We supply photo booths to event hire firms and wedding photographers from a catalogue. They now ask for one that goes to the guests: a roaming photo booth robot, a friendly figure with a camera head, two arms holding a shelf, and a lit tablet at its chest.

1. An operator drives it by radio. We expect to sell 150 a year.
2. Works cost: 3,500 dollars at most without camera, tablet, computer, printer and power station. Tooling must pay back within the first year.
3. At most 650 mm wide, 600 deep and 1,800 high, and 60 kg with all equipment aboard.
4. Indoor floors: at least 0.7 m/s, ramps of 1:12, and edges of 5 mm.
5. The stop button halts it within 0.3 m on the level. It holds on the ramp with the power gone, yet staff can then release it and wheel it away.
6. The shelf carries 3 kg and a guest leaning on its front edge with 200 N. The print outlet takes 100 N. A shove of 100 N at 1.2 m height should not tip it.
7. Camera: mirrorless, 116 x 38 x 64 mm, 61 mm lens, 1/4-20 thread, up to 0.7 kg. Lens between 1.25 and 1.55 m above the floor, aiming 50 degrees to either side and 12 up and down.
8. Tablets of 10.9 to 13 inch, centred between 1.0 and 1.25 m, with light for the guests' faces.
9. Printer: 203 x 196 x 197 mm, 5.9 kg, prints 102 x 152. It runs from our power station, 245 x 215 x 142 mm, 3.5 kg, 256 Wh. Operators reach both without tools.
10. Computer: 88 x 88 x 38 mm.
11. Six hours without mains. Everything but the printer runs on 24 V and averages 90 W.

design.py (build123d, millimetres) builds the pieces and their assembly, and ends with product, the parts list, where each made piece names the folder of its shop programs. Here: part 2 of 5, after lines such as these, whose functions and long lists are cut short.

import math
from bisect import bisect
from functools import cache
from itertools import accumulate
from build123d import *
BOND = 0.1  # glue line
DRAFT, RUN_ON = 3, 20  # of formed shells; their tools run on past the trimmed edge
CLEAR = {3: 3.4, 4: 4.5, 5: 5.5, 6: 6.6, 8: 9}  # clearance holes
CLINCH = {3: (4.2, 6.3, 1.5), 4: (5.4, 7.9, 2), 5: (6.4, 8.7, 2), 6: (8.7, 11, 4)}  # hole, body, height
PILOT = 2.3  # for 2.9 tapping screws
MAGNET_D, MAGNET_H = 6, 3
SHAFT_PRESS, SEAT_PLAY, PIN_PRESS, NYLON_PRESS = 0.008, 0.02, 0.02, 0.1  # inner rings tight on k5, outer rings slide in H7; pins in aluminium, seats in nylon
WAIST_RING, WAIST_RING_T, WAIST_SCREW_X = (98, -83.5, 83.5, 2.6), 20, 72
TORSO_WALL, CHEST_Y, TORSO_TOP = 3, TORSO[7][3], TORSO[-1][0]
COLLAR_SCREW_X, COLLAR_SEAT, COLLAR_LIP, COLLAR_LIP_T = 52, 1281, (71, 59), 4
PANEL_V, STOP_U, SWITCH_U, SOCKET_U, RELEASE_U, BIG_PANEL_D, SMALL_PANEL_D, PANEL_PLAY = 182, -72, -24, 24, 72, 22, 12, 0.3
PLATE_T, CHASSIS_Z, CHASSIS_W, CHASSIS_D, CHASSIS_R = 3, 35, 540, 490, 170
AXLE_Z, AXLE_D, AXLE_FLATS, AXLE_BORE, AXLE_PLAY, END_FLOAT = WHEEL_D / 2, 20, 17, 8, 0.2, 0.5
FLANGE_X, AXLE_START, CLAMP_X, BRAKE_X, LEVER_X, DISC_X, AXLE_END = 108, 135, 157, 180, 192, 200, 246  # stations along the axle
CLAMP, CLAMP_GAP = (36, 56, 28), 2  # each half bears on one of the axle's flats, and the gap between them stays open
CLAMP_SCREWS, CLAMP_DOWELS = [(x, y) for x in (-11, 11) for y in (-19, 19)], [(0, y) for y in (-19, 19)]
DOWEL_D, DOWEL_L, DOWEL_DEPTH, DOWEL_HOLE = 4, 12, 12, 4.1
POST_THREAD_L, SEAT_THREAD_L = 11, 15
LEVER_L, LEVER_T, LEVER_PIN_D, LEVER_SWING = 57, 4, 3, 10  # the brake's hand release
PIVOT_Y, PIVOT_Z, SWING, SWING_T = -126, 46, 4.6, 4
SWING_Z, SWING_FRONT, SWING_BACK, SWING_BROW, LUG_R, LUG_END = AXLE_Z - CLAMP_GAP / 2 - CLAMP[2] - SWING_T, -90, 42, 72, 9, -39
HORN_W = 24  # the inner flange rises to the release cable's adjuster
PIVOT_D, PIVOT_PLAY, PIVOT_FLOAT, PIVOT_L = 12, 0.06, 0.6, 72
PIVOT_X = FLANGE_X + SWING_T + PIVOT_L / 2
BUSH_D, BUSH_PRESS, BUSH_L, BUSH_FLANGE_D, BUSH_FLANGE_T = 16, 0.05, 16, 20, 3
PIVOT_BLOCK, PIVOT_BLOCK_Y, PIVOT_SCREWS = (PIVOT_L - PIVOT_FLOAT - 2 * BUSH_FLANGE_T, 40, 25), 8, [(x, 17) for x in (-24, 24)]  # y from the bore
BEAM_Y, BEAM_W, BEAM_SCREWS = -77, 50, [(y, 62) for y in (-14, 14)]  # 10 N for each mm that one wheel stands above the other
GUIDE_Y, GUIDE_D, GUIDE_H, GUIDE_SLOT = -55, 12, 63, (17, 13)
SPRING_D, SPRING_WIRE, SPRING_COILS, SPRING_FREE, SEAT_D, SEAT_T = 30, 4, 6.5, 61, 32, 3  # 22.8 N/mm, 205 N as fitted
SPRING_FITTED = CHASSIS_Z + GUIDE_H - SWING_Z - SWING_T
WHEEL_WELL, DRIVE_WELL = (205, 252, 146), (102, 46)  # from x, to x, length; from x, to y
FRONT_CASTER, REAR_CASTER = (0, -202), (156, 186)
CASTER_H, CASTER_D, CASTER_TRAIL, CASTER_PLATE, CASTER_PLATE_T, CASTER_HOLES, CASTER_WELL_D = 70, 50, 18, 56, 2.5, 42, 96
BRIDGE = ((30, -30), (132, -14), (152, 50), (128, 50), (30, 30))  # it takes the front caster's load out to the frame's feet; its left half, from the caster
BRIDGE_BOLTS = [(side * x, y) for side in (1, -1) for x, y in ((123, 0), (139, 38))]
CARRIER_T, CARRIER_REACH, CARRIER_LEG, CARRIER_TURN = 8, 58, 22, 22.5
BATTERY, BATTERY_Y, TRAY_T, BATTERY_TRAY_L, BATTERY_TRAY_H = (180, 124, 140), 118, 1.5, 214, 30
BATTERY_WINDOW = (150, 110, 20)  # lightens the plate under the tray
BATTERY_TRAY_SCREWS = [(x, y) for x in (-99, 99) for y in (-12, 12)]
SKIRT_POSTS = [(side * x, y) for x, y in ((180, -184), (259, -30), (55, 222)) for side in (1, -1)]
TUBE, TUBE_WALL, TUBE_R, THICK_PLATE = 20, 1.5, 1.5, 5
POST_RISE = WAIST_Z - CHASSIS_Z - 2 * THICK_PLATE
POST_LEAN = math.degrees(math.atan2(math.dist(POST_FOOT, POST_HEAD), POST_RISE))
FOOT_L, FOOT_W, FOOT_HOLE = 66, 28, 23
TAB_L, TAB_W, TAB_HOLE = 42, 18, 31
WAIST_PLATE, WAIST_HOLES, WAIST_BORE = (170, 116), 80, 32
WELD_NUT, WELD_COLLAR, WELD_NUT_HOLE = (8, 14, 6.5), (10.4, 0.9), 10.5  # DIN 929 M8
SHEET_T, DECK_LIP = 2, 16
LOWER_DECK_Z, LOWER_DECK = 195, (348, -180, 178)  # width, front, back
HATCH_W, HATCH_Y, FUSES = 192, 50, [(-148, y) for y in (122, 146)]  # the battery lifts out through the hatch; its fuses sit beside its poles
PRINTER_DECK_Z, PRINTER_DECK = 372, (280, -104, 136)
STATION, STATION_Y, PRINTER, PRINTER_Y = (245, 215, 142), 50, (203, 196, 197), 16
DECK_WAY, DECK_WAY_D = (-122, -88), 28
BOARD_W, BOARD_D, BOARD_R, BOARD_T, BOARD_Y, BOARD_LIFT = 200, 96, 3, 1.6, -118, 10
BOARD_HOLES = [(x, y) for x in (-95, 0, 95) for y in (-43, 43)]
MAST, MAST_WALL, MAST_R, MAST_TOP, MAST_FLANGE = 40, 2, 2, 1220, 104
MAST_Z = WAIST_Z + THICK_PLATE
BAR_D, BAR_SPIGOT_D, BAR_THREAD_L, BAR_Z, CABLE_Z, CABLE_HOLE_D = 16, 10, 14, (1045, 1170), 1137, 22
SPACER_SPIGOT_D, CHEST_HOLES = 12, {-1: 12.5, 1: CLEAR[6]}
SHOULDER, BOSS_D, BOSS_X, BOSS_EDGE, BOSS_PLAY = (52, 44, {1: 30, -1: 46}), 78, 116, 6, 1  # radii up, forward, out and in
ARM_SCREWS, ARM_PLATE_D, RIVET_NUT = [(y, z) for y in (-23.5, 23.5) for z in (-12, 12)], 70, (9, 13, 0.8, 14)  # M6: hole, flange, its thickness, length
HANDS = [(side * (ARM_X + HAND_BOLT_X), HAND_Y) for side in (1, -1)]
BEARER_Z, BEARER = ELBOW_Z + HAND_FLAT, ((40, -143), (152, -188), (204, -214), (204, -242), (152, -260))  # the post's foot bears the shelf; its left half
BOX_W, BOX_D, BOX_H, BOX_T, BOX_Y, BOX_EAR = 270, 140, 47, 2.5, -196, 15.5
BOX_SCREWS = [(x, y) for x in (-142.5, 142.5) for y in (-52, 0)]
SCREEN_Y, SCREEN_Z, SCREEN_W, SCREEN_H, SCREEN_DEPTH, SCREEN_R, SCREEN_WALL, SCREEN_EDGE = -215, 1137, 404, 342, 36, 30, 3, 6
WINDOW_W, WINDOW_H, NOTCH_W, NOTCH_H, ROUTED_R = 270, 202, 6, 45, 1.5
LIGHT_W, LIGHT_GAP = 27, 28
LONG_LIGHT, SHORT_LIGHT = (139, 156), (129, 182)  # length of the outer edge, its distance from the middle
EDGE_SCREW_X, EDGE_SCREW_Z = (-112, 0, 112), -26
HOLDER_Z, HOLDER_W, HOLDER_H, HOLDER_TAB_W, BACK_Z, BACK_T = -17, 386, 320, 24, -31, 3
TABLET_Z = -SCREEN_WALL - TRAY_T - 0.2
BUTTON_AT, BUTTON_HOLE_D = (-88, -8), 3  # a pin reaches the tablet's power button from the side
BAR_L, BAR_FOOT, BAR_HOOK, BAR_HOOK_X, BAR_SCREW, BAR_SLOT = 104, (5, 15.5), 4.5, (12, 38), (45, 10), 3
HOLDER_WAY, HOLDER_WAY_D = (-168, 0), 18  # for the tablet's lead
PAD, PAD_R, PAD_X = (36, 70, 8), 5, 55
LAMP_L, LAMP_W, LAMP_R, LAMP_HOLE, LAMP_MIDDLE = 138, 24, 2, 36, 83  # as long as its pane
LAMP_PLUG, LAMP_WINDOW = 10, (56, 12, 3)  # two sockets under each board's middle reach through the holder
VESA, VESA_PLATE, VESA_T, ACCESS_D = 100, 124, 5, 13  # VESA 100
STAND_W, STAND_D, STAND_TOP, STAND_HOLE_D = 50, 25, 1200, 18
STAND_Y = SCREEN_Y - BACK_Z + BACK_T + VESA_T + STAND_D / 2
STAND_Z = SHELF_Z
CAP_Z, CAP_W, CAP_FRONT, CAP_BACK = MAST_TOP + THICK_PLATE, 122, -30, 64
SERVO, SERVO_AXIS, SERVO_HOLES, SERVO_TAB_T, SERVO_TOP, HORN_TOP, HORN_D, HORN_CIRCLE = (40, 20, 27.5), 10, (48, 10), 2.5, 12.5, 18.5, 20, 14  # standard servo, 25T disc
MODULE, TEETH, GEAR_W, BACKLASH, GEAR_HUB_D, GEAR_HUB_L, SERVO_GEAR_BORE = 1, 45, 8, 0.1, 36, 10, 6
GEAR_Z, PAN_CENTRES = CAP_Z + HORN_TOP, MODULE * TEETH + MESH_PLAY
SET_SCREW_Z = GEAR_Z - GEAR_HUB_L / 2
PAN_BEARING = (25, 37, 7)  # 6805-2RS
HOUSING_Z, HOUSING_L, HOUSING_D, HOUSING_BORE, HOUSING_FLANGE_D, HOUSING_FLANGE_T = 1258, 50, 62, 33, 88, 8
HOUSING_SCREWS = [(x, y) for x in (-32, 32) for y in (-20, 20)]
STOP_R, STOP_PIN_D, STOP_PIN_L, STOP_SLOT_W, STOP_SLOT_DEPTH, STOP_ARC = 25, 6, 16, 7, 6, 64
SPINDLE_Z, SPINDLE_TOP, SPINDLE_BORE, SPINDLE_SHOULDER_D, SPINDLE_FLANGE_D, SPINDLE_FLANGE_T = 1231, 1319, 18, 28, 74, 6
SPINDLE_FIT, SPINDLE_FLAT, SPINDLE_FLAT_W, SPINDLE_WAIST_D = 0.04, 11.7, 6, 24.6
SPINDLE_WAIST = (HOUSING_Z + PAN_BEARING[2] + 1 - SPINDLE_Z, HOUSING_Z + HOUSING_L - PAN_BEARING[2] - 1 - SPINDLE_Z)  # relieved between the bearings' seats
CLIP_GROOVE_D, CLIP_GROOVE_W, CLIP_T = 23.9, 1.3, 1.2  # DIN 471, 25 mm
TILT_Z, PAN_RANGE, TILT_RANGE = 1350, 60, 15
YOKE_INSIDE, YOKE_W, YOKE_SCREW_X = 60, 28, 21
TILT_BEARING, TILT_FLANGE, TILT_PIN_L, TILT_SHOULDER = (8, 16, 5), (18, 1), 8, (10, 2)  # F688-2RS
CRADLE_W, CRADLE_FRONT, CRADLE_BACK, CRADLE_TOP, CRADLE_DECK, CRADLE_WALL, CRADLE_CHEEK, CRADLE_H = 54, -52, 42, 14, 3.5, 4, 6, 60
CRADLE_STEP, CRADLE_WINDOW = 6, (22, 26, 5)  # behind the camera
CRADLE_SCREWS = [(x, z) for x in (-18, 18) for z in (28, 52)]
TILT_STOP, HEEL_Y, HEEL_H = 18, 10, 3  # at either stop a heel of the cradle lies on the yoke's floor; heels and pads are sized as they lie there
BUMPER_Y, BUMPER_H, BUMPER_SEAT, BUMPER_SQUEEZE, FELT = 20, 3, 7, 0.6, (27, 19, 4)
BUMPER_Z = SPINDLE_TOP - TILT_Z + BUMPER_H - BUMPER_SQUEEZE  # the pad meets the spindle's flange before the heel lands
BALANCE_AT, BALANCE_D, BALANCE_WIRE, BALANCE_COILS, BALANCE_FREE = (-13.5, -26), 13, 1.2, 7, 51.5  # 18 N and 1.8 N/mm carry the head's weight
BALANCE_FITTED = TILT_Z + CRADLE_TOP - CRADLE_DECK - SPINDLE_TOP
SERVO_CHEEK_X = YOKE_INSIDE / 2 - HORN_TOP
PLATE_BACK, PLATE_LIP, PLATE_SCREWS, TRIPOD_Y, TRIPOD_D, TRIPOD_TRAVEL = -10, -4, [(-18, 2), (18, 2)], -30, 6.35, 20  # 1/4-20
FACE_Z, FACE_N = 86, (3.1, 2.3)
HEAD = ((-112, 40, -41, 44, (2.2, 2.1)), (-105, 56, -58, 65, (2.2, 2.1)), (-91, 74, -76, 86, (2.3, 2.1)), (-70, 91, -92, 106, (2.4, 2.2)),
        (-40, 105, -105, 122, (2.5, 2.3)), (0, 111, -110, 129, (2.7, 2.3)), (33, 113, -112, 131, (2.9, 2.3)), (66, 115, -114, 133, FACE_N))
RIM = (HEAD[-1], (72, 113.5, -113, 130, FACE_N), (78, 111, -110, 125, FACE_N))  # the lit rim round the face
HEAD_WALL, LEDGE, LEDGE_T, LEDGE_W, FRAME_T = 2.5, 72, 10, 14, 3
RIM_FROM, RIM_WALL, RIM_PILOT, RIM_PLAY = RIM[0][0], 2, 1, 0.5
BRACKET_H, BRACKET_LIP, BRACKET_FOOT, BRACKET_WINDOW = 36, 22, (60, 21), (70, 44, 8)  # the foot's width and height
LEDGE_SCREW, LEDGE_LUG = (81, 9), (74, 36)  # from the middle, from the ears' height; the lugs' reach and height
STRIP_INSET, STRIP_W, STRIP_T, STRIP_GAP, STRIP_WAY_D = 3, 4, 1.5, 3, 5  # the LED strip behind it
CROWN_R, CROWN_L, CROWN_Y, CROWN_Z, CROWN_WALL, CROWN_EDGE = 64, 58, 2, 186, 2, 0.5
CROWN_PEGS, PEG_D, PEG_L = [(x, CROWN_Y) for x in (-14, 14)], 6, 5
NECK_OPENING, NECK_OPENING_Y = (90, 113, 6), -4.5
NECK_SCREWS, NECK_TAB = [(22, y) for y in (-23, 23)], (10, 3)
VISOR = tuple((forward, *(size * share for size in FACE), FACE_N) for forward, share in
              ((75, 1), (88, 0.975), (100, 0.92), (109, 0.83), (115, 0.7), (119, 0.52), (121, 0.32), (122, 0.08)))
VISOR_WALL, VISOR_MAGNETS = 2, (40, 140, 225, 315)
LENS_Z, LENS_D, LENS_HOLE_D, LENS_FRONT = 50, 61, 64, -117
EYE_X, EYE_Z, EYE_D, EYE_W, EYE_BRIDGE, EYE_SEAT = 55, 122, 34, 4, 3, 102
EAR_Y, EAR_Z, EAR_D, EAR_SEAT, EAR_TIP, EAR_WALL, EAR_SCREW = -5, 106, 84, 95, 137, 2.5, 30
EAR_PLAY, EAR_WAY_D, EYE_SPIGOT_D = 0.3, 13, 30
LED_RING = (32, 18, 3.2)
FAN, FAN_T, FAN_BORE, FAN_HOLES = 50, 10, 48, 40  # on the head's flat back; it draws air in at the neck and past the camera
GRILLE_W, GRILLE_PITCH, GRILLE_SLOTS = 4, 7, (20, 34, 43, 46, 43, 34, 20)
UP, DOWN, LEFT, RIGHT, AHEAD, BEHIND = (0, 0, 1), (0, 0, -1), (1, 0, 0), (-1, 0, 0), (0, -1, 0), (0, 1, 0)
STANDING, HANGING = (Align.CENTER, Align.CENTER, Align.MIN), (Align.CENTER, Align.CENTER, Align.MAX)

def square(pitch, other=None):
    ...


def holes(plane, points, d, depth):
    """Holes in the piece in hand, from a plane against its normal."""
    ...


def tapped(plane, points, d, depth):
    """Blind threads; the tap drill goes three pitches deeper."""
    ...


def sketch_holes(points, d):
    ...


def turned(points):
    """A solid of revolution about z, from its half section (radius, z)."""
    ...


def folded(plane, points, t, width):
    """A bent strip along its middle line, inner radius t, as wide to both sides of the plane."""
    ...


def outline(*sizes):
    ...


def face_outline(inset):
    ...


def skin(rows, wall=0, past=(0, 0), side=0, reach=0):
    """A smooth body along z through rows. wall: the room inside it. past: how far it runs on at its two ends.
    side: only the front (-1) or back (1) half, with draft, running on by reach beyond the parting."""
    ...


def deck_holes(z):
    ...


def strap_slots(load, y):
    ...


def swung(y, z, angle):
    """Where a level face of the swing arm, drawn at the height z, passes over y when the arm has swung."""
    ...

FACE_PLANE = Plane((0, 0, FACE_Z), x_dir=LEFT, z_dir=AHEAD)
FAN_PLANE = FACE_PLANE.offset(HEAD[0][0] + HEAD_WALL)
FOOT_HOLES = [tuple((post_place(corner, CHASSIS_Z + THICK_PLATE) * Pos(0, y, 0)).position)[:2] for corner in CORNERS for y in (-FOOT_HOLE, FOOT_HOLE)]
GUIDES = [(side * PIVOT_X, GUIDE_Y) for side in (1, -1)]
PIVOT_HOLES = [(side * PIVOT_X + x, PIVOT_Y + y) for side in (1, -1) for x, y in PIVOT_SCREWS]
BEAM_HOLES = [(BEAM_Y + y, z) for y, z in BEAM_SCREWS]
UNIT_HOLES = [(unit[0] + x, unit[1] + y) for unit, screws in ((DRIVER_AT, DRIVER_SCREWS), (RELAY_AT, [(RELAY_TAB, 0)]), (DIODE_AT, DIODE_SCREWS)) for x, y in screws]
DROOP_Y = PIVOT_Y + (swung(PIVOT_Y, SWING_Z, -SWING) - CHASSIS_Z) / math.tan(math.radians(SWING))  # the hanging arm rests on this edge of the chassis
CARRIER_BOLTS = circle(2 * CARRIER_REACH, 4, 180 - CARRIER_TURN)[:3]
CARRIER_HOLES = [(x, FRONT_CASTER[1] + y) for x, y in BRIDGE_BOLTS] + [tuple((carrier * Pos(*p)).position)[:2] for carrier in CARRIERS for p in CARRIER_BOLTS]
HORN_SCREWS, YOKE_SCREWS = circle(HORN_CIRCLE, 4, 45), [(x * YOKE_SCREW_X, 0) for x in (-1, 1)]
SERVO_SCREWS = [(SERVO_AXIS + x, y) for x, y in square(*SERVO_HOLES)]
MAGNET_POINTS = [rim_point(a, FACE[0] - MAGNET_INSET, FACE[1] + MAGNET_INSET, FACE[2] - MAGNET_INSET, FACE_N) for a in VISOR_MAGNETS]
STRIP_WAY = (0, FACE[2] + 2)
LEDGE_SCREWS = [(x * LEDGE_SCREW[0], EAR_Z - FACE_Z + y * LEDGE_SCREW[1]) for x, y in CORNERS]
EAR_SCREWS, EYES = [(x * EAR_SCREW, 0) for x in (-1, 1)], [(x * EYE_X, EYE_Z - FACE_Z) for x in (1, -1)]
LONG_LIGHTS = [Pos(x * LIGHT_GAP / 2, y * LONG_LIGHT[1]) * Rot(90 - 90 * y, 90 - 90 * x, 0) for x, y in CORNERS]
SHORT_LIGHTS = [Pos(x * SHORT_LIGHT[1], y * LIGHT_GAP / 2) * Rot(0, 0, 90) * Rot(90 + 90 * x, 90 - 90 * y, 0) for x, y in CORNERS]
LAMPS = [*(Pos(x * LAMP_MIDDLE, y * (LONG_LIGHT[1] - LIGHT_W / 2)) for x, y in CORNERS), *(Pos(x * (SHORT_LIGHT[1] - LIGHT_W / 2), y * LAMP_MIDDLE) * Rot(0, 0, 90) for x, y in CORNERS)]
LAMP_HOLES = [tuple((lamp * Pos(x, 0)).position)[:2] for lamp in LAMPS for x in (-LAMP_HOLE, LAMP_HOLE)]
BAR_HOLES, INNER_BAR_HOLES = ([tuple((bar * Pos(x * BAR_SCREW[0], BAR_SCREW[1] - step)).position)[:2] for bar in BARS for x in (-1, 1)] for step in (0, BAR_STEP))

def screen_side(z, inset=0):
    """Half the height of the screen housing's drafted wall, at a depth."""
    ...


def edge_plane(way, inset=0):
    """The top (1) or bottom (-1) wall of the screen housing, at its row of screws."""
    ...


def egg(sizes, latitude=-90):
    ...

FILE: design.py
# Screen housing

def screen_body(wall=0, past=0):
    grow = past * math.tan(math.radians(DRAFT)) - wall
    with BuildPart() as body:
        with BuildSketch(Plane.XY.offset(-SCREEN_DEPTH - past)):
            RectangleRounded(SCREEN_W + 2 * grow, SCREEN_H + 2 * grow, SCREEN_R + grow)
        extrude(amount=SCREEN_DEPTH + past - wall, taper=DRAFT)
        fillet(body.faces().sort_by(Axis.Z)[-1].edges(), SCREEN_EDGE - wall)
    return body.part


def light_shape(length, play=0):
    """A fill-light segment: square at the middle of the frame, mitred at the corner."""
    with BuildSketch() as light:
        Polygon((0, 0), (0, -LIGHT_W), (length - LIGHT_W, -LIGHT_W), (length, 0), align=None)
        fillet(light.vertices(), ROUTED_R)
        if play:
            offset(amount=-play)
    return light.sketch


def window_shape():
    with BuildSketch() as window:
        Rectangle(WINDOW_W, WINDOW_H)
        with Locations((WINDOW_W / 2, 0)):
            Rectangle(2 * NOTCH_W, NOTCH_H)  # for the tablet's own camera
        fillet(window.vertices(), 2)
    return window.sketch


def make_screen_front():
    with BuildPart() as front:
        add(screen_body())
        add(screen_body(SCREEN_WALL, 1), mode=Mode.SUBTRACT)
        windows = [window_shape(), *(place * light_shape(LONG_LIGHT[0]) for place in LONG_LIGHTS), *(place * light_shape(SHORT_LIGHT[0]) for place in SHORT_LIGHTS)]
        for window in windows:
            extrude(window, SCREEN_WALL + 2, both=True, mode=Mode.SUBTRACT)
        for way in (1, -1):
            holes(edge_plane(way), [(x, 0) for x in EDGE_SCREW_X], CLEAR[3], SCREEN_WALL + 1)
        holes(Plane.YZ.offset(SCREEN_W / 2), [BUTTON_AT], BUTTON_HOLE_D, 3 * SCREEN_WALL)
    return front.part


def diffuser(length):
    with BuildPart() as pane:
        extrude(Pos(0, 0, -SCREEN_WALL / 2) * light_shape(length, BOND), SCREEN_WALL, dir=UP)
    return pane.part


def make_long_diffuser():
    return diffuser(LONG_LIGHT[0])


def make_short_diffuser():
    return diffuser(SHORT_LIGHT[0])


def make_screen_back():
    inset = SCREEN_H / 2 - screen_side(BACK_Z, SCREEN_WALL) + 0.5
    with BuildPart() as back:
        with BuildSketch():
            RectangleRounded(SCREEN_W - 2 * inset, SCREEN_H - 2 * inset, SCREEN_R - inset)
            sketch_holes(square(VESA), CLEAR[5])
            sketch_holes([(0, 0)], CABLE_HOLE_D)
            with Locations(*square(250, 240)), GridLocations(0, 9, 1, 4):
                SlotOverall(70, 4, mode=Mode.SUBTRACT)
        extrude(amount=BACK_T)
    return back.part


# Head: the origin lies on the tilt axis

def crown(wall=0):
    return Pos(0, CROWN_Y, CROWN_Z) * Rot(0, 90, 0) * Rot(0, 0, 180) * egg((CROWN_R - wall, CROWN_L - wall, CROWN_R - wall))


def ear_plane(side):
    return Plane((side * EAR_SEAT, EAR_Y, EAR_Z), x_dir=BEHIND, z_dir=(side, 0, 0))


def grille(lengths):
    with BuildSketch() as slots:
        for row, length in enumerate(lengths):
            with Locations((0, (row - (len(lengths) - 1) / 2) * GRILLE_PITCH)):
                SlotOverall(length, GRILLE_W)
    return slots.sketch


def head_body(wall=0, past=0):
    """It widens all the way from its flat back to the face, so that it draws off its tool in one piece."""
    return FACE_PLANE.location * skin(HEAD, wall, (0, past)) if not wall else FACE_PLANE.location * split(
        skin(HEAD, wall, (2, past)), Plane.XY.offset(HEAD[0][0] + wall), mode=Mode.PRIVATE)


def neck_opening():
    with BuildSketch() as opening:
        with Locations((0, NECK_OPENING_Y)):
            RectangleRounded(*NECK_OPENING)
    return opening.sketch


def make_head_shell():
    with BuildPart() as head:
        add(head_body())
        add(head_body(HEAD_WALL, 4), mode=Mode.SUBTRACT)
        extrude(neck_opening(), 40, dir=DOWN, mode=Mode.SUBTRACT)
        extrude(FAN_PLANE.location * grille(GRILLE_SLOTS), 2 * HEAD_WALL, both=True, mode=Mode.SUBTRACT)
        holes(FAN_PLANE, square(FAN_HOLES), CLEAR[3], 2 * HEAD_WALL)
        holes(Plane.XY.offset(CROWN_Z + CROWN_R), CROWN_PEGS, PEG_D + 2 * BOND, CROWN_R)
        for side in (1, -1):
            holes(ear_plane(side).offset(30), [(0, 0)], EAR_D + 2 * EAR_PLAY, 40)
    return head.part


def make_crown():
    """A hollow cap, bonded on the shell, where two pegs place it."""
    top = FACE_Z + HEAD[5][3]
    with BuildPart() as cap:
        add(crown())
        add(crown(CROWN_WALL), mode=Mode.SUBTRACT)
        split(bisect_by=Plane.XY.offset(CROWN_Z - 10))
        add(Pos(0, 0, 3 * BOND) * head_body(), mode=Mode.SUBTRACT)
        fillet(cap.faces().sort_by(SortBy.AREA)[0].outer_wire().edges(), CROWN_EDGE)
        with BuildPart(mode=Mode.ADD):
            with Locations(*[(*p, top - PEG_L) for p in CROWN_PEGS]):
                Cylinder(PEG_D / 2, CROWN_R, align=STANDING)
            add(crown(CROWN_WALL / 2), mode=Mode.INTERSECT)
    return cap.part


def ledge_outline(play=0):
    """It fits the shell's mouth."""
    _, half, chin, brow, n = HEAD[-1]
    inset = HEAD_WALL + 2 * BOND + (RIM_FROM - LEDGE + LEDGE_T) * math.tan(math.radians(DRAFT)) - play
    return outline(half - inset, chin + inset, brow - inset, n)


def ledge_opening():
    reach, height = LEDGE_LUG
    with BuildSketch() as opening:
        add(face_outline(LEDGE_W))
        with Locations(*[(side * (reach + height / 2), EAR_Z - FACE_Z) for side in (1, -1)]):
            RectangleRounded(height, height, 6, mode=Mode.SUBTRACT)
        fillet(opening.vertices().filter_by(lambda v: abs(v.X) > reach + 10 and abs(v.Y) > 0.1), 5)
    return opening.sketch


def make_face_ledge():
    """Bonded in the shell's mouth. It centres the rim, carries the LED strip round its step and holds the visor's magnets."""
    back, front = Plane.XY.offset(LEDGE - LEDGE_T), Plane.XY.offset(LEDGE)
    with BuildPart() as ledge:
        extrude(back * ledge_outline(), RIM_FROM + RIM_PILOT - LEDGE + LEDGE_T, dir=UP)
        extrude(back * face_outline(STRIP_INSET), LEDGE_T, dir=UP)
        extrude(back * ledge_opening(), LEDGE_T, dir=UP, mode=Mode.SUBTRACT)
        holes(front, [STRIP_WAY], STRIP_WAY_D, LEDGE_T)
        holes(front, LEDGE_SCREWS, PILOT, LEDGE_T)
        holes(front, MAGNET_POINTS, MAGNET_D + 2 * BOND, MAGNET_H)
    return ledge.part


def make_head_bracket():
    """A hoop from the cradle's back past both ears to the ledge."""
    t, (width, low) = PLATE_T, BRACKET_FOOT
    cheek, back, front, under = EAR_SEAT - t / 2, CRADLE_BACK + t / 2, LEDGE_T - LEDGE + t / 2, EAR_Z - BRACKET_H / 2
    web = Plane.XZ.offset(-CRADLE_BACK)
    with BuildPart() as bracket:
        half = [(EAR_SEAT - BRACKET_LIP, front), (cheek, front), (cheek, back)]
        add(folded(Plane.XY.offset(EAR_Z), [*half, *((-x, y) for x, y in half[::-1])], t, BRACKET_H))
        with BuildSketch(web) as foot:
            Polygon((-width / 2, low), (width / 2, low), (cheek - 6 * t, under), (6 * t - cheek, under), align=None)
            fillet(foot.vertices().group_by(Axis.Y)[0], 6)
        extrude(amount=-t)
        with BuildSketch(web):
            with Locations((0, FACE_Z)):
                RectangleRounded(*BRACKET_WINDOW)
        extrude(amount=-t, mode=Mode.SUBTRACT)
        holes(web, CRADLE_SCREWS, CLINCH[4][0], t)
        holes(FACE_PLANE.offset(LEDGE - LEDGE_T), LEDGE_SCREWS, CLEAR[3], t)
        for side in (1, -1):
            holes(ear_plane(side), EAR_SCREWS, CLEAR[3], t)
            holes(ear_plane(side), [(0, 0)], EAR_WAY_D, t)
    return bracket.part


def make_face_rim():
    """Thin, bare nylon, which the strip behind it lights up."""
    with BuildPart() as room:
        add(skin(RIM, RIM_WALL))
        split(bisect_by=Plane.XY.offset(RIM[-1][0] - RIM_WALL), keep=Keep.BOTTOM)
        split(bisect_by=Plane.XY.offset(RIM_FROM + 2 * RIM_PILOT))
    with BuildPart() as rim:
        add(skin(RIM))
        split(bisect_by=Plane.XY.offset(RIM_FROM + BOND))
        add(room.part, mode=Mode.SUBTRACT)
        extrude(Pos(0, 0, RIM_FROM) * ledge_outline(2 * BOND), 2 * RIM_PILOT, dir=UP, mode=Mode.SUBTRACT)
        extrude(Pos(0, 0, RIM_FROM) * face_outline(-RIM_PLAY), 20, dir=UP, mode=Mode.SUBTRACT)
    return rim.part


def ear_body(wall):
    r, high = EAR_D / 2 - wall, EAR_TIP - EAR_SEAT - wall
    with BuildPart() as body:
        with BuildSketch(Plane.XZ):
            with BuildLine():
                Polyline((0, high), (0, 0), (r, 0), (r, 18))
                Bezier((r, 18), (r, 0.91 * high), (0.75 * r, high), (0, high))
            make_face()
        revolve(axis=Axis.Z)
    return body.part


def make_ear():
    with BuildPart() as room:
        add(ear_body(EAR_WALL))
        holes(Plane.XY.offset(EAR_D), EAR_SCREWS, 7, EAR_D)
    with BuildPart() as ear:
        add(ear_body(0))
        add(room.part, mode=Mode.SUBTRACT)
        holes(Plane.XY.offset(10), EAR_SCREWS, PILOT, 10)
    return ear.part


def eye_shape(play=0):
    """The two arcs of an eye."""
    with BuildSketch() as eye:
        for start in (0, 180):
            gap = math.degrees((EYE_BRIDGE + EYE_W) / (EYE_D - EYE_W))
            SlotArc(Edge.make_circle((EYE_D - EYE_W) / 2, start_angle=start + gap, end_angle=start + 180 - gap), EYE_W - 2 * play)
    return eye.sketch


def make_visor():
    with BuildPart() as visor:
        add(skin(VISOR))
        add(skin(VISOR, VISOR_WALL, (4, 0)), mode=Mode.SUBTRACT)
        split(bisect_by=Plane.XY.offset(LEDGE + FRAME_T + BOND))
        holes(Plane.XY.offset(130), [(0, LENS_Z - FACE_Z)], LENS_HOLE_D, 30)
        for x in (-EYE_X, EYE_X):
            extrude(Pos(x, EYE_Z - FACE_Z, EYE_SEAT) * eye_shape(), 30, dir=UP, mode=Mode.SUBTRACT)
    return visor.part


def make_visor_frame():
    with BuildPart() as frame:
        with BuildSketch(Plane.XY.offset(LEDGE)):
            add(face_outline(0))
            sketch_holes([(0, LENS_Z - FACE_Z)], LENS_HOLE_D + 2)
            sketch_holes(MAGNET_POINTS, MAGNET_D + 2 * BOND)
            sketch_holes(EYES, EYE_SPIGOT_D + 4 * BOND)
        extrude(amount=FRAME_T)
    return frame.part

def make_eye_cup():  # it stands in the visor's frame and holds an LED ring behind the eye
    top, r, seat, bore, spigot = EYE_SEAT - LEDGE - FRAME_T, EYE_D / 2 + 2, LED_RING[0] / 2 + 0.3, LED_RING[1] / 2 + 4, EYE_SPIGOT_D / 2
    floor = top - LED_RING[2] - 1
    return turned([(bore, -FRAME_T), (spigot - 0.5, -FRAME_T), (spigot, 0.5 - FRAME_T), (spigot, 0), (r, 0), (r, top), (seat, top), (seat, floor), (bore, floor)])


def eye_lens(side):
    """A light guide that fills the visor's two arcs and ends flush with it."""
    with BuildPart() as lens:
        with BuildSketch(Plane.XY.offset(EYE_SEAT)):
            with Locations((side * EYE_X, EYE_Z - FACE_Z)):
                Circle(EYE_D / 2 + 2)
                Circle(EYE_D / 2 - EYE_W - 1, mode=Mode.SUBTRACT)
        extrude(amount=2)
        extrude(Pos(side * EYE_X, EYE_Z - FACE_Z, EYE_SEAT + 1) * eye_shape(0.3), 30, dir=UP)
        add(Pos(0, 0, 0.3) * skin(VISOR), mode=Mode.INTERSECT)
    return lens.part


def make_left_eye():
    return eye_lens(1)


def make_right_eye():
    return eye_lens(-1)


# Chassis and drive units

def make_chassis_plate():
    (inner, outer, length), (motor, back) = WHEEL_WELL, DRIVE_WELL
    with BuildPart() as chassis:
        with BuildSketch():
            RectangleRounded(CHASSIS_W, CHASSIS_D, CHASSIS_R)
            for side in (1, -1):
                with Locations((side * (inner + outer) / 2, 0)):
                    RectangleRounded(outer - inner, length, 6, mode=Mode.SUBTRACT)
                with Locations((side * (motor + outer) / 2, (DROOP_Y + back) / 2)):
                    RectangleRounded(outer - motor, back - DROOP_Y, 6, mode=Mode.SUBTRACT)
            wells = [Pos(*FRONT_CASTER) * Rot(0, 0, -90), *(Pos(side * REAR_CASTER[0], REAR_CASTER[1]) * Rot(0, 0, 90 - side * CARRIER_TURN) for side in (1, -1))]
            with Locations(*[well * Pos(CASTER_WELL_D / 2, 0) for well in wells]):  # the casters' wells open outward
                SlotCenterToCenter(CASTER_WELL_D, CASTER_WELL_D, mode=Mode.SUBTRACT)
            sketch_holes(GUIDES + PIVOT_HOLES, CLEAR[6])
            sketch_holes(SKIRT_POSTS, CLEAR[5])
            sketch_holes(FOOT_HOLES + CARRIER_HOLES, CLINCH[6][0])
            sketch_holes([(x, BATTERY_Y + y) for x, y in BATTERY_TRAY_SCREWS], CLINCH[5][0])
            sketch_holes(UNIT_HOLES, CLINCH[4][0])
            add(strap_slots("Battery", BATTERY_Y), mode=Mode.SUBTRACT)
            with Locations((0, BATTERY_Y)):
                RectangleRounded(*BATTERY_WINDOW, mode=Mode.SUBTRACT)
            with Locations((0, BEAM_Y)), GridLocations(12, 0, 5, 1):
                SlotOverall(50, 6, rotation=90, mode=Mode.SUBTRACT)  # air comes in here
        extrude(amount=PLATE_T)
    return chassis.part


def make_left_swing_arm():
    """A channel: the twist beam and the release cable on its inner flange, the axle's clamp on its floor, and a lug on each flange for the pivot."""
    t, floor, bend = SWING_T, SWING_Z + SWING_T / 2, SWING_Z + 2 * SWING_T
    inner, outer, top = FLANGE_X + t / 2, PIVOT_X + (PIVOT_L + t) / 2, AXLE_Z + LEVER_L + HORN_W / 2
    flanges = ((inner, SWING_BACK, [(SWING_BACK, SWING_BROW), (HORN_W / 2, top), (-HORN_W / 2, top), (-SWING_BACK, SWING_BROW)]), (outer, LUG_END, [(LUG_END, SWING_BROW)]))
    lug = [(BEAM_Y - BEAM_W / 2, SWING_BROW), (PIVOT_Y - LUG_R, PIVOT_Z + LUG_R), (PIVOT_Y - LUG_R, PIVOT_Z - LUG_R), (PIVOT_Y + LUG_R, PIVOT_Z - LUG_R), (SWING_FRONT - 1.5 * t, bend)]
    with BuildPart() as arm:
        for x, end, crest in flanges:
            add(folded(Plane.XZ.offset(-(SWING_FRONT + end) / 2), [(x, bend + 1), (x, floor), (PIVOT_X, floor)], t, end - SWING_FRONT))
            with BuildSketch(Plane.YZ.offset(x)) as flange:
                Polygon((end, bend), *crest, *lug, align=None)
                fillet(flange.vertices().filter_by(lambda v: v.Y > bend or v.X < SWING_FRONT), 6)
                sketch_holes([(PIVOT_Y, PIVOT_Z)], CLEAR[6])
            extrude(amount=t / 2, both=True)
        with BuildSketch(Plane.XY.offset(SWING_Z)):
            edge, relief = CLAMP_X + CLAMP[0] / 2 + PLATE_T, 1.5 * t  # the floor ends short of the brake
            Polygon((PIVOT_X, LUG_END), (edge, LUG_END), (edge, SWING_BACK), (PIVOT_X, SWING_BACK), align=None)
            sketch_holes([(edge, LUG_END + relief / 2)], relief)  # the bend's relief ends round
        extrude(amount=t)
        with BuildSketch(Plane.XY.offset(SWING_Z)):
            with Locations(GUIDES[0]):
                SlotOverall(*GUIDE_SLOT, rotation=90)
        extrude(amount=t, mode=Mode.SUBTRACT)
        holes(Plane.XY.offset(SWING_Z + t), [(CLAMP_X + x, y) for x, y in CLAMP_SCREWS], CLINCH[6][0], t)
        holes(Plane.XY.offset(SWING_Z + t), [(CLAMP_X + x, y) for x, y in CLAMP_DOWELS], DOWEL_HOLE, t)
        holes(Plane.YZ.offset(FLANGE_X + t), BEAM_HOLES, CLINCH[6][0], t)
        holes(Plane.YZ.offset(FLANGE_X + t), [(0, AXLE_Z)], CABLE_HOLE_D, t)
        holes(Plane.YZ.offset(FLANGE_X + t), [(0, AXLE_Z + LEVER_L)], CLEAR[6], t)
    return arm.part


def make_right_swing_arm():
    with BuildPart() as arm:
        add(mirror(make_left_swing_arm(), Plane.YZ, mode=Mode.PRIVATE))
    return arm.part


def make_twist_beam():
    """A strip with its ends turned up between the swing arms; it twists when one wheel rises alone."""
    t, end, floor = PLATE_T, FLANGE_X - PLATE_T / 2, SWING_Z + PLATE_T / 2
    with BuildPart() as beam:
        add(folded(Plane.XZ, [(-end, SWING_BROW), (-end, floor), (end, floor), (end, SWING_BROW)], t, BEAM_W))
        fillet(beam.edges().filter_by(Axis.X).group_by(Axis.Z)[-1], 6)
        holes(Plane.YZ.offset(FLANGE_X), BEAM_SCREWS, CLEAR[6], 2 * FLANGE_X)
    return beam.part


def make_pivot_block():
    """The origin lies on its sole, under the bore, which runs along x."""
    length = PIVOT_BLOCK[0]
    with BuildPart() as block:
        with Locations((0, PIVOT_BLOCK_Y)):
            Box(*PIVOT_BLOCK, align=STANDING)
        holes(Plane.YZ.offset(length / 2), [(0, PIVOT_Z - CHASSIS_Z)], BUSH_D, length)
        chamfer(block.edges().filter_by(GeomType.CIRCLE), 0.5)
        tapped(Plane(origin=(0, 0, 0), z_dir=DOWN), PIVOT_SCREWS, 6, POST_THREAD_L)
    return block.part


def bush_profile():
    """The flange lies on z = 0; the body is pressed into the pivot block."""
    r = (BUSH_D + BUSH_PRESS) / 2
    return [(r - 0.5, -BUSH_L), (r, 1 - BUSH_L), (r, 0), (BUSH_FLANGE_D / 2, 0), (BUSH_FLANGE_D / 2, BUSH_FLANGE_T)]


def make_pivot_bush():
    return turned([(PIVOT_D / 2, -BUSH_L), *bush_profile(), (PIVOT_D / 2, BUSH_FLANGE_T)])


def pivot_profile():
    r = (PIVOT_D - PIVOT_PLAY) / 2
    return [(r, 0), (r, PIVOT_L - 0.5), (r - 0.5, PIVOT_L)]


def make_pivot_pin():
    """Clamped between the swing arm's lugs, it turns in the bushes."""
    with BuildPart() as pin:
        add(turned([(0, 0), *pivot_profile(), (0, PIVOT_L)]))
        tapped(Plane.XY.offset(PIVOT_L), [(0, 0)], 6, POST_THREAD_L)
        tapped(Plane(origin=(0, 0, 0), z_dir=DOWN), [(0, 0)], 6, POST_THREAD_L)
    return pin.part


def make_axle_clamp():
    """One of two like halves; the origin lies on its sole, under the axle, which runs along x."""
    (length, width, height), depth = CLAMP, (AXLE_FLATS - CLAMP_GAP) / 2
    with BuildPart() as clamp:
        Box(*CLAMP, align=STANDING)
        with Locations((0, 0, height)):
            Box(length, AXLE_D + AXLE_PLAY, depth, align=HANGING, mode=Mode.SUBTRACT)
        chamfer(clamp.edges().filter_by(Axis.X).group_by(Axis.Z)[-1].filter_by(lambda edge: abs(edge.center().Y) < AXLE_D), 0.5)
        holes(Plane.XY.offset(height), CLAMP_SCREWS, CLEAR[6], height)
        holes(Plane(origin=(0, 0, 0), z_dir=DOWN), CLAMP_DOWELS, DOWEL_D - PIN_PRESS, DOWEL_DEPTH)
    return clamp.part


def sleeve(outside, bore, length):
    with BuildPart() as ring:
        Cylinder(outside / 2, length, align=STANDING)
        holes(Plane.XY.offset(length), [(0, 0)], bore, length)
    return ring.part


def make_caster_bridge():
    """It stands on four spacers; the front caster hangs under its middle."""
    with BuildPart() as bridge:
        with BuildSketch() as blank:
            Polygon(*BRIDGE, *((-x, y) for x, y in BRIDGE[::-1]), align=None)
            fillet(blank.vertices(), 8)
            sketch_holes(BRIDGE_BOLTS, CLEAR[6])
            sketch_holes(square(CASTER_HOLES), 5)
        extrude(amount=CARRIER_T)
    return bridge.part


def make_caster_carrier():
    """Three legs that stand on spacers; a rear caster hangs under their middle."""
    with BuildPart() as carrier:
        with BuildSketch():
            RectangleRounded(CASTER_PLATE + 4, CASTER_PLATE + 4, 8)
            for x, y in CARRIER_BOLTS:
                SlotCenterPoint((x / 2, y / 2), (x, y), CARRIER_LEG)
            sketch_holes(CARRIER_BOLTS, CLEAR[6])
            sketch_holes(square(CASTER_HOLES), 5)
        extrude(amount=CARRIER_T)
    return carrier.part


def make_guide_post():
    with BuildPart() as post:
        Cylinder(GUIDE_D / 2, GUIDE_H, align=STANDING)
        chamfer(post.faces().sort_by(Axis.Z)[-1].edges(), 0.5)
        tapped(Plane.XY.offset(GUIDE_H), [(0, 0)], 5, SEAT_THREAD_L)
        tapped(Plane(origin=(0, 0, 0), z_dir=DOWN), [(0, 0)], 6, POST_THREAD_L)
    return post.part


def seat_profile():
    """Its sleeve guides the spring and ends the swing arm's way up."""
    r = SPRING_D / 2 - SPRING_WIRE - 0.4
    end = round(swung(GUIDE_Y + r - 0.5, SWING_Z + SWING_T, SWING) - CHASSIS_Z - GUIDE_H, 1)
    return [(r - 0.5, end), (r, end + 0.5), (r, 0), (SEAT_D / 2, 0), (SEAT_D / 2, SEAT_T)]


def make_spring_seat():
    bore, profile = GUIDE_D / 2 + 0.25, seat_profile()
    return turned([(bore, profile[0][1]), *profile, (CLEAR[5] / 2, SEAT_T), (CLEAR[5] / 2, 0), (bore, 0)])


def make_drive_spring():
    return sleeve(SPRING_D, SPRING_D - 2 * SPRING_WIRE, SPRING_FITTED)


def make_battery_tray():
    t, wall = TRAY_T, BATTERY[1] / 2 + 0.5 + TRAY_T / 2
    with BuildPart() as tray:
        add(folded(Plane.YZ, [(-wall, BATTERY_TRAY_H), (-wall, t / 2), (wall, t / 2), (wall, BATTERY_TRAY_H)], t, BATTERY_TRAY_L))
        fillet(tray.edges().filter_by(Axis.Y).group_by(Axis.Z)[-1], 5)
        extrude(strap_slots("Battery", 0), t, mode=Mode.SUBTRACT)
        holes(Plane.XY.offset(t), BATTERY_TRAY_SCREWS, CLEAR[5], t)
    return tray.part


# Frame, decks and mast

def box_tube(w, d, wall, r, length):
    with BuildPart() as tube:
        with BuildSketch():
            RectangleRounded(w, d, r)
            Rectangle(w - 2 * wall, d - 2 * wall, mode=Mode.SUBTRACT)
        extrude(amount=length)
    return tube.part


def make_frame_post():
    lean = math.radians(POST_LEAN)
    length, level = POST_RISE / math.cos(lean), (math.sin(lean), 0, math.cos(lean))
    with BuildPart() as post:
        add(Pos(0, 0, -TUBE) * box_tube(TUBE, TUBE, TUBE_WALL, TUBE_R, length + 2 * TUBE))
        split(bisect_by=Plane((0, 0, 0), z_dir=level))
        split(bisect_by=Plane((0, 0, length), z_dir=level), keep=Keep.BOTTOM)
    return post.part


def make_frame_foot():
    with BuildPart() as foot:
        with BuildSketch():
            RectangleRounded(FOOT_W, FOOT_L, 5)
            sketch_holes([(0, y) for y in (-FOOT_HOLE, FOOT_HOLE)], CLEAR[6])
            sketch_holes([(0, 0)], 6)  # vents the post
        extrude(amount=THICK_PLATE)
    return foot.part


def make_deck_tab():
    with BuildPart() as tab:
        with BuildSketch() as blank:
            Rectangle(TAB_L, TAB_W, align=(Align.MAX, Align.CENTER))
            fillet(blank.vertices().group_by(Axis.X)[0], 5)
            sketch_holes([(-TAB_HOLE, 0)], CLEAR[5])
        extrude(amount=PLATE_T)
    return tab.part


def make_waist_plate():
    with BuildPart() as plate:
        with BuildSketch():
            RectangleRounded(*WAIST_PLATE, 15)
            sketch_holes([(0, 0)], WAIST_BORE)
            sketch_holes(square(WAIST_HOLES), WELD_NUT_HOLE)
            sketch_holes([(x * WAIST_SCREW_X, 0) for x in (-1, 1)], 5)
        extrude(amount=THICK_PLATE)
    return plate.part


def deck(sizes, z, load, load_y, hatch=None):
    """A plate with its front and back edges turned down, clinch nuts over the tabs and slots for two straps. A hatch is open to the back, and its edge is the one turned down."""
    (width, front, back), t = sizes, SHEET_T
    rear, span = (hatch[1], hatch[0] - 4 * t) if hatch else (back, width - 80)
    with BuildPart() as plate:
        with BuildSketch():
            with Locations((0, (front + back) / 2)):
                RectangleRounded(width, back - front - 6 * t, 30)
            if hatch:
                with Locations((0, back)):
                    RectangleRounded(hatch[0], 2 * (back - rear + 3 * t), t, mode=Mode.SUBTRACT)
        extrude(amount=t)
        for edge, length in ((front + t / 2, width - 80), (rear - t / 2, span)):
            add(folded(Plane.YZ, [(edge, t - DECK_LIP), (edge, t / 2), (0, t / 2)], t, length))
        extrude(strap_slots(load, load_y), t, mode=Mode.SUBTRACT)
        holes(Plane.XY.offset(t), deck_holes(z), CLINCH[5][0], t)
    return plate.part


def make_lower_deck():
    with BuildPart() as plate:
        add(deck(LOWER_DECK, LOWER_DECK_Z, "Power station", STATION_Y, (HATCH_W, HATCH_Y)))
        holes(Plane.XY.offset(SHEET_T), [(x, BOARD_Y + y) for x, y in BOARD_HOLES], 4.2, SHEET_T)  # for M3 clinch standoffs
        holes(Plane.XY.offset(SHEET_T), [DECK_WAY], DECK_WAY_D, SHEET_T)
        holes(Plane.XY.offset(SHEET_T), FUSES, SMALL_PANEL_D + PANEL_PLAY, SHEET_T)
    return plate.part


def make_printer_deck():
    return deck(PRINTER_DECK, PRINTER_DECK_Z, "Printer", PRINTER_Y)


def make_control_board():
    with BuildPart() as board:
        with BuildSketch():
            RectangleRounded(BOARD_W, BOARD_D, BOARD_R)
            sketch_holes(BOARD_HOLES, 3.2)
        extrude(amount=BOARD_T)
    return board.part


def make_mast_flange():
    with BuildPart() as flange:
        with BuildSketch():
            RectangleRounded(MAST_FLANGE, MAST_FLANGE, 12)
            sketch_holes([(0, 0)], WAIST_BORE)
            sketch_holes(square(WAIST_HOLES), CLEAR[8])
        extrude(amount=THICK_PLATE)
    return flange.part


def make_mast():
    front = Plane.XZ.offset(MAST / 2)
    with BuildPart() as mast:
        add(box_tube(MAST, MAST, MAST_WALL, MAST_R, MAST_TOP - MAST_Z))
        holes(front, [(0, z - MAST_Z) for z in BAR_Z], BAR_SPIGOT_D + 0.2, MAST)
        holes(front, [(0, CABLE_Z - MAST_Z)], CABLE_HOLE_D, MAST)
    return mast.part


def make_mast_cap():
    with BuildPart() as cap:
        with BuildSketch():
            with Locations((0, (CAP_FRONT + CAP_BACK) / 2)):
                RectangleRounded(CAP_W, CAP_BACK - CAP_FRONT, 16)
            with Locations((SERVO_AXIS, PAN_CENTRES)):
                Rectangle(SERVO[0] + 0.6, SERVO[1] + 0.6, mode=Mode.SUBTRACT)
            sketch_holes([(0, 0)], CABLE_HOLE_D + 2)
            sketch_holes([(x, PAN_CENTRES + y) for x, y in SERVO_SCREWS], 3)
            sketch_holes(HOUSING_SCREWS, CLEAR[5])
            sketch_holes([(x * COLLAR_SCREW_X, 0) for x in (-1, 1)], 4)
        extrude(amount=THICK_PLATE)
    return cap.part


def make_shoulder_beam():
    return box_tube(TUBE, TUBE, TUBE_WALL, TUBE_R, BOSS_X - RIVET_NUT[2] - THICK_PLATE - MAST / 2)


def make_arm_plate():
    with BuildPart() as plate:
        with BuildSketch():
            Circle(ARM_PLATE_D / 2)
            sketch_holes(ARM_SCREWS, CLEAR[6])
        extrude(amount=THICK_PLATE)
    return plate.part


def bar_profile():
    length, spigot = CHEST_Y - TORSO_WALL - MAST / 2, BAR_SPIGOT_D / 2
    return [(spigot - 0.3, -MAST_WALL), (spigot, 0.3 - MAST_WALL), (spigot, 0), (BAR_D / 2, 0), (BAR_D / 2, length - 0.5), (BAR_D / 2 - 0.5, length)]


def make_chest_bar():
    length = bar_profile()[-1][1]
    with BuildPart() as bar:
        add(turned([(0, -MAST_WALL), *bar_profile(), (0, length)]))
        tapped(Plane.XY.offset(length), [(0, 0)], 6, BAR_THREAD_L)
    return bar.part


# Screen post and tablet holder

def make_screen_post():
    front = Plane.XZ.offset(STAND_D / 2)
    with BuildPart() as post:
        add(box_tube(STAND_W, STAND_D, TUBE_WALL, TUBE_R, STAND_TOP - STAND_Z))
        holes(front, [(0, z - STAND_Z) for z in BAR_Z], ACCESS_D, TUBE_WALL)
        holes(front, [(0, z - STAND_Z) for z in BAR_Z], CLEAR[6], STAND_D)
        holes(front, [(0, CABLE_Z - STAND_Z)], CABLE_HOLE_D, STAND_D)
    return post.part


def make_post_foot():  # reaches under the shelf to both hands, so that steel takes a guest's weight and a pull on the arms
    with BuildPart() as foot:
        with BuildSketch() as blank:
            Polygon(*((-x, y) for x, y in BEARER), *BEARER[::-1], align=None)
            fillet(blank.vertices(), 10)
            sketch_holes(HANDS, CLEAR[6])
            sketch_holes([(x, BOX_Y + y) for x, y in BOX_SCREWS], CLEAR[4])
            sketch_holes([(0, STAND_Y)], STAND_HOLE_D)
        extrude(amount=THICK_PLATE)
    return foot.part


def make_vesa_plate():  # VESA 100
    with BuildPart() as plate:
        with BuildSketch():
            RectangleRounded(VESA_PLATE, VESA_PLATE, 12)
            sketch_holes(square(VESA), 5)
            sketch_holes([(0, 0)], CABLE_HOLE_D)
            sketch_holes([(0, BAR_Z[1] - SCREEN_Z)], ACCESS_D)
        extrude(amount=VESA_T)
    return plate.part


def spacer_profile():
    """Its spigot passes the torso's wall, so that the bolt clamps metal on metal."""
    return [(SPACER_SPIGOT_D / 2, -TORSO_WALL), (SPACER_SPIGOT_D / 2, 0), (BAR_D / 2, 0), (BAR_D / 2, -STAND_Y - STAND_D / 2 - CHEST_Y)]


def make_post_spacer():
    profile = spacer_profile()
    return turned([(CLEAR[6] / 2, -TORSO_WALL), *profile, (CLEAR[6] / 2, profile[-1][1])])


def make_holder_plate():
    t, middle, tip = SHEET_T, HOLDER_Z - SHEET_T / 2, BACK_Z + 0.5
    front = Plane.XY.offset(HOLDER_Z)
    corner, end = (screen_side(z, SCREEN_WALL + t / 2) for z in (middle, tip))
    with BuildPart() as holder:
        with BuildSketch(front):
            RectangleRounded(HOLDER_W, HOLDER_H, 20)
        extrude(amount=-t)
        for x in EDGE_SCREW_X:
            add(folded(Plane.YZ.offset(x), [(-end, tip), (-corner, middle), (corner, middle), (end, tip)], t, HOLDER_TAB_W))
        holes(front, square(VESA), CLEAR[5], t)
        holes(front, [(0, 0)], 2 * CABLE_HOLE_D, t)
        holes(front, [HOLDER_WAY], HOLDER_WAY_D, t)
        with BuildSketch(front):
            with Locations(*LAMPS):
                RectangleRounded(*LAMP_WINDOW)
        extrude(amount=-t, mode=Mode.SUBTRACT)
        holes(front, BAR_HOLES + INNER_BAR_HOLES + LAMP_HOLES, CLINCH[3][0], t)
        for way in (1, -1):
            holes(edge_plane(way), [(x, 0) for x in EDGE_SCREW_X], CLINCH[3][0], SCREEN_WALL + t + 1)
    return holder.part


def make_holder_bar():  # the origin lies under the tablet's edge; two hooks reach over its face
    t, top = TRAY_T, TABLET_Z - HOLDER_Z + TRAY_T / 2
    with BuildPart() as bar:
        with BuildSketch():
            with Locations((0, sum(BAR_FOOT) / 2)):
                RectangleRounded(BAR_L, BAR_FOOT[1] - BAR_FOOT[0], 2)
            with Locations(*[(x * BAR_SCREW[0], BAR_SCREW[1]) for x in (-1, 1)]):
                SlotCenterToCenter(BAR_SLOT, CLEAR[3], rotation=90, mode=Mode.SUBTRACT)
        extrude(amount=t)
        for side in (1, -1):
            add(folded(Plane.YZ.offset(side * sum(BAR_HOOK_X) / 2), [(BAR_FOOT[1], t / 2), (1.5 * t, t / 2), (1.5 * t, top), (-BAR_HOOK, top)], t, BAR_HOOK_X[1] - BAR_HOOK_X[0]))
    return bar.part


def make_tablet_pad():
    with BuildPart() as pad:
        with BuildSketch():
            RectangleRounded(PAD[0], PAD[1], PAD_R)
        extrude(amount=PAD[2])
    return pad.part


def make_light_board():
    with BuildPart() as board:
        with BuildSketch():
            RectangleRounded(LAMP_L, LAMP_W, LAMP_R)
            sketch_holes([(x * LAMP_HOLE, 0) for x in (-1, 1)], 3.2)
        extrude(amount=BOARD_T)
    return board.part


# Pan unit

def gear_shape():
    """Involute teeth, 20 degrees; a gap lies on +x."""
    pitch = MODULE * TEETH / 2
    base, root, tip = pitch * math.cos(math.radians(20)), pitch - 1.25 * MODULE, pitch + MODULE
    involute = lambda r: math.tan(math.acos(base / r)) - math.acos(base / r)
    half = lambda r: (math.pi * MODULE / 2 - BACKLASH) / (2 * pitch) + involute(pitch) - involute(r)
    point = lambda r, a: (r * math.cos(a), r * math.sin(a))
    with BuildSketch() as gear:
        with BuildLine():
            for k in range(TEETH):
                middle, step = (k + 0.5) * 2 * math.pi / TEETH, 2 * math.pi / TEETH
                for side in (-1, 1):
                    ThreePointArc(*[point(r, middle + side * half(r)) for r in (root, pitch, tip)])
                Line(point(tip, middle - half(tip)), point(tip, middle + half(tip)))
                Line(point(root, middle + half(root)), point(root, middle + step - half(root)))
        make_face()
    return gear.sketch


def make_neck_gear():
    with BuildPart() as gear:
        extrude(gear_shape(), GEAR_W, dir=UP)
        Cylinder(GEAR_HUB_D / 2, GEAR_HUB_L, align=HANGING)
        holes(Plane.XY.offset(GEAR_W), [(0, 0)], PAN_BEARING[0], GEAR_W + GEAR_HUB_L)
        holes(Plane((-GEAR_HUB_D / 2, 0, -GEAR_HUB_L / 2), z_dir=RIGHT), [(0, 0)], 4, GEAR_HUB_D / 2)
    return gear.part


def make_servo_gear():
    with BuildPart() as gear:
        extrude(gear_shape(), GEAR_W, dir=UP)
        holes(Plane.XY.offset(GEAR_W), HORN_SCREWS, 3.2, GEAR_W)
        holes(Plane.XY.offset(GEAR_W), [(0, 0)], SERVO_GEAR_BORE, GEAR_W)
    return gear.part


def stop_slot():
    with BuildSketch() as slot:
        SlotArc(Edge.make_circle(STOP_R, start_angle=90 - STOP_ARC, end_angle=90 + STOP_ARC), STOP_SLOT_W)
    return slot.sketch


def make_pan_housing():
    seat, width, bore = (PAN_BEARING[1] + SEAT_PLAY) / 2, PAN_BEARING[2], HOUSING_BORE / 2
    with BuildPart() as housing:
        add(turned([(seat + 0.5, 0), (HOUSING_FLANGE_D / 2, 0), (HOUSING_FLANGE_D / 2, HOUSING_FLANGE_T), (HOUSING_D / 2, HOUSING_FLANGE_T), (HOUSING_D / 2, HOUSING_L),
                    (seat + 0.5, HOUSING_L), (seat, HOUSING_L - 0.5), (seat, HOUSING_L - width), (bore, HOUSING_L - width), (bore, width), (seat, width), (seat, 0.5)]))
        holes(Plane.XY.offset(HOUSING_FLANGE_T), HOUSING_SCREWS, 5, HOUSING_FLANGE_T)
        extrude(Pos(0, 0, HOUSING_L) * stop_slot(), STOP_SLOT_DEPTH, dir=DOWN, mode=Mode.SUBTRACT)  # the spindle's pin meets its ends at 65 degrees
    return housing.part


def spindle_profile():
    """Outside, from its lower end up, without the circlip's groove and the waist."""
    seat, slip = (PAN_BEARING[0] + SHAFT_PRESS) / 2, (PAN_BEARING[0] - SPINDLE_FIT) / 2
    clip, shoulder, top = HOUSING_Z - SPINDLE_Z, HOUSING_Z + HOUSING_L - SPINDLE_Z, SPINDLE_TOP - SPINDLE_Z
    return [(slip - 0.5, 0), (slip, 0.5), (slip, clip - 3), (seat, clip - 2), (seat, shoulder), (SPINDLE_SHOULDER_D / 2, shoulder),
            (SPINDLE_SHOULDER_D / 2, top - SPINDLE_FLANGE_T), (SPINDLE_FLANGE_D / 2, top - SPINDLE_FLANGE_T), (SPINDLE_FLANGE_D / 2, top)]

def make_neck_spindle():
    top, bore = SPINDLE_TOP - SPINDLE_Z, SPINDLE_BORE / 2
    with BuildPart() as spindle:
        add(turned([(bore, 0), *spindle_profile(), (bore, top)]))
        add(Pos(0, 0, HOUSING_Z - SPINDLE_Z - CLIP_GROOVE_W) * sleeve(SPINDLE_SHOULDER_D, CLIP_GROOVE_D, CLIP_GROOVE_W), mode=Mode.SUBTRACT)
        add(Pos(0, 0, SPINDLE_WAIST[0]) * sleeve(SPINDLE_SHOULDER_D, SPINDLE_WAIST_D, SPINDLE_WAIST[1] - SPINDLE_WAIST[0]), mode=Mode.SUBTRACT)
        holes(Plane.XY.offset(top), YOKE_SCREWS + NECK_SCREWS, 4, SPINDLE_FLANGE_T)
        holes(Plane.XY.offset(top), [BALANCE_AT], 5, SPINDLE_FLANGE_T)
        holes(Plane.XY.offset(top), [(0, STOP_R)], STOP_PIN_D - PIN_PRESS, SPINDLE_FLANGE_T)
        with Locations((0, -SPINDLE_FLAT, SET_SCREW_Z - SPINDLE_Z)):
            Box(PAN_BEARING[0], 2, SPINDLE_FLAT_W, align=(Align.CENTER, Align.MAX, Align.CENTER), mode=Mode.SUBTRACT)
    return spindle.part


# Tilt unit: the origin lies on the tilt axis

def make_yoke():
    t, cheek, floor = PLATE_T, YOKE_INSIDE / 2 + PLATE_T / 2, SPINDLE_TOP - TILT_Z + PLATE_T / 2
    with BuildPart() as yoke:
        add(folded(Plane.XZ, [(-cheek, 0), (-cheek, floor), (cheek, floor), (cheek, 0)], t, YOKE_W))
        for side in (1, -1):
            with BuildSketch(Plane.YZ.offset(side * cheek)):
                Circle(YOKE_W / 2)
            extrude(amount=t / 2, both=True)
        holes(Plane.XY, [(0, 0)], SPINDLE_BORE, YOKE_INSIDE)
        holes(Plane.XY, YOKE_SCREWS, CLEAR[4], YOKE_INSIDE)
        holes(Plane.YZ.offset(cheek + t), HORN_SCREWS, CLEAR[3], 2 * t)
        holes(Plane.YZ.offset(t - cheek), [(0, 0)], CLEAR[4], 2 * t)
    return yoke.part


def make_cradle():
    half, under, inner = CRADLE_W / 2, CRADLE_TOP - CRADLE_DECK, CRADLE_BACK - CRADLE_WALL
    servo, front = Plane.YZ.offset(SERVO_CHEEK_X), Plane.XZ.offset(-CRADLE_FRONT)
    floor, seat = SPINDLE_TOP - TILT_Z + PLATE_T, BUMPER_Y - BUMPER_SEAT / 2
    heel = [Vector(p).rotate(Axis.Z, TILT_STOP) for p in ((HEEL_Y, floor + HEEL_H), (HEEL_Y, floor), (seat, floor), (seat, BUMPER_Z), (seat + BUMPER_SEAT, BUMPER_Z))]
    with BuildPart() as cradle:
        with BuildSketch(Plane.YZ):  # deck, front block and back wall
            Polygon((CRADLE_FRONT, PLATE_LIP), (CRADLE_FRONT + 10, PLATE_LIP), (CRADLE_FRONT + 10, under), (CRADLE_BACK, under), (CRADLE_BACK, CRADLE_H), (inner, CRADLE_H),
                    (inner, CRADLE_TOP + CRADLE_STEP), (PLATE_BACK + 5, CRADLE_TOP + CRADLE_STEP), (PLATE_BACK + 5, CRADLE_TOP), (CRADLE_FRONT + 2, CRADLE_TOP), (CRADLE_FRONT, CRADLE_TOP - 2), align=None)
        extrude(amount=half, both=True)
        for side in (1, -1):
            with BuildSketch(Plane.YZ.offset(side * half)):
                Polygon((PLATE_BACK + 5, CRADLE_TOP + CRADLE_STEP), (inner, CRADLE_TOP + CRADLE_STEP), (inner, CRADLE_H), align=None)
            extrude(amount=-side * 3)
        with BuildSketch(Plane.YZ.offset(-half)):  # bearing cheek, with a heel and a pad's seat for each stop
            Polygon((CRADLE_FRONT + 10, under), (CRADLE_FRONT + 10, PLATE_LIP), *((-p.X, p.Y) for p in heel[::-1]), *((p.X, p.Y) for p in heel), (CRADLE_BACK, under), align=None)
            sketch_holes([(0, 0)], TILT_BEARING[1] - NYLON_PRESS)
        extrude(amount=CRADLE_CHEEK)
        with BuildSketch(servo):  # two legs; the servo goes up between them, lead and all
            Polygon((-20, under), (-20, -12), (CRADLE_BACK - 2, -12), (CRADLE_BACK - 2, under), align=None)
            with Locations((SERVO_AXIS, 0)):
                Rectangle(SERVO[0] + 0.6, 2 * SERVO[1], mode=Mode.SUBTRACT)
            sketch_holes(SERVO_SCREWS, PILOT)
        extrude(amount=-CRADLE_CHEEK)
        with Locations((0, CRADLE_FRONT, under - 1)):  # way for the camera screw's head
            Box(13, TRIPOD_Y + TRIPOD_TRAVEL / 2 + 7 - CRADLE_FRONT, 10, align=(Align.CENTER, Align.MIN, Align.MIN), mode=Mode.SUBTRACT)
        with BuildSketch(Plane((*BALANCE_AT, under), z_dir=DOWN)):  # spigot for the balance spring
            Circle(BALANCE_D / 2 - BALANCE_WIRE - 0.5)
        extrude(amount=4, taper=15)
        with BuildSketch(Plane.XZ.offset(-inner)):
            with Locations((0, (CRADLE_TOP + CRADLE_STEP + CRADLE_H) / 2)):
                RectangleRounded(*CRADLE_WINDOW)
        extrude(amount=-CRADLE_WALL, mode=Mode.SUBTRACT)
        holes(front, PLATE_SCREWS, 5, 10)  # for M4 heat-set inserts
        holes(Plane.XZ.offset(-inner), CRADLE_SCREWS, CLEAR[4], CRADLE_WALL)
    return cradle.part


def pin_profile():
    r = (TILT_BEARING[0] + SHAFT_PRESS) / 2
    return [(TILT_SHOULDER[0] / 2, 0), (TILT_SHOULDER[0] / 2, TILT_SHOULDER[1]), (r, TILT_SHOULDER[1]), (r, TILT_PIN_L - 0.5), (r - 0.5, TILT_PIN_L)]


def make_tilt_pin():
    return turned([(2, 0), *pin_profile(), (2, TILT_PIN_L)])


def make_friction_washer():
    return sleeve(*FELT)


def make_balance_spring():
    return sleeve(BALANCE_D, BALANCE_D - 2 * BALANCE_WIRE, BALANCE_FITTED)


def make_camera_plate():
    t = SHEET_T
    with BuildPart() as plate:
        add(folded(Plane.YZ, [(CRADLE_FRONT - t / 2, PLATE_LIP), (CRADLE_FRONT - t / 2, CRADLE_TOP + t / 2), (PLATE_BACK, CRADLE_TOP + t / 2)], t, CRADLE_W))
        holes(Plane.XZ.offset(t - CRADLE_FRONT), PLATE_SCREWS, CLEAR[4], t)
        with BuildSketch(Plane.XY.offset(CRADLE_TOP)):
            with Locations((0, TRIPOD_Y)):
                SlotCenterToCenter(TRIPOD_TRAVEL, CLEAR[6], rotation=90)
        extrude(amount=t, mode=Mode.SUBTRACT)
    return plate.part


# Standard parts

def headed(d, length, head, key):
    """A screw whose head has the half section given; the shank points down."""
    top = head[-1][1]
    with BuildPart() as screw:
        add(turned([(0, -length), (d / 2 - 0.4, -length), (d / 2, 0.4 - length), (d / 2, 0), *head, (0, top)]))
        with BuildSketch(Plane.XY.offset(top)):
            RegularPolygon(key / 2, 6, major_radius=False)
        extrude(amount=-0.55 * min(top, d), mode=Mode.SUBTRACT)
    return screw.part
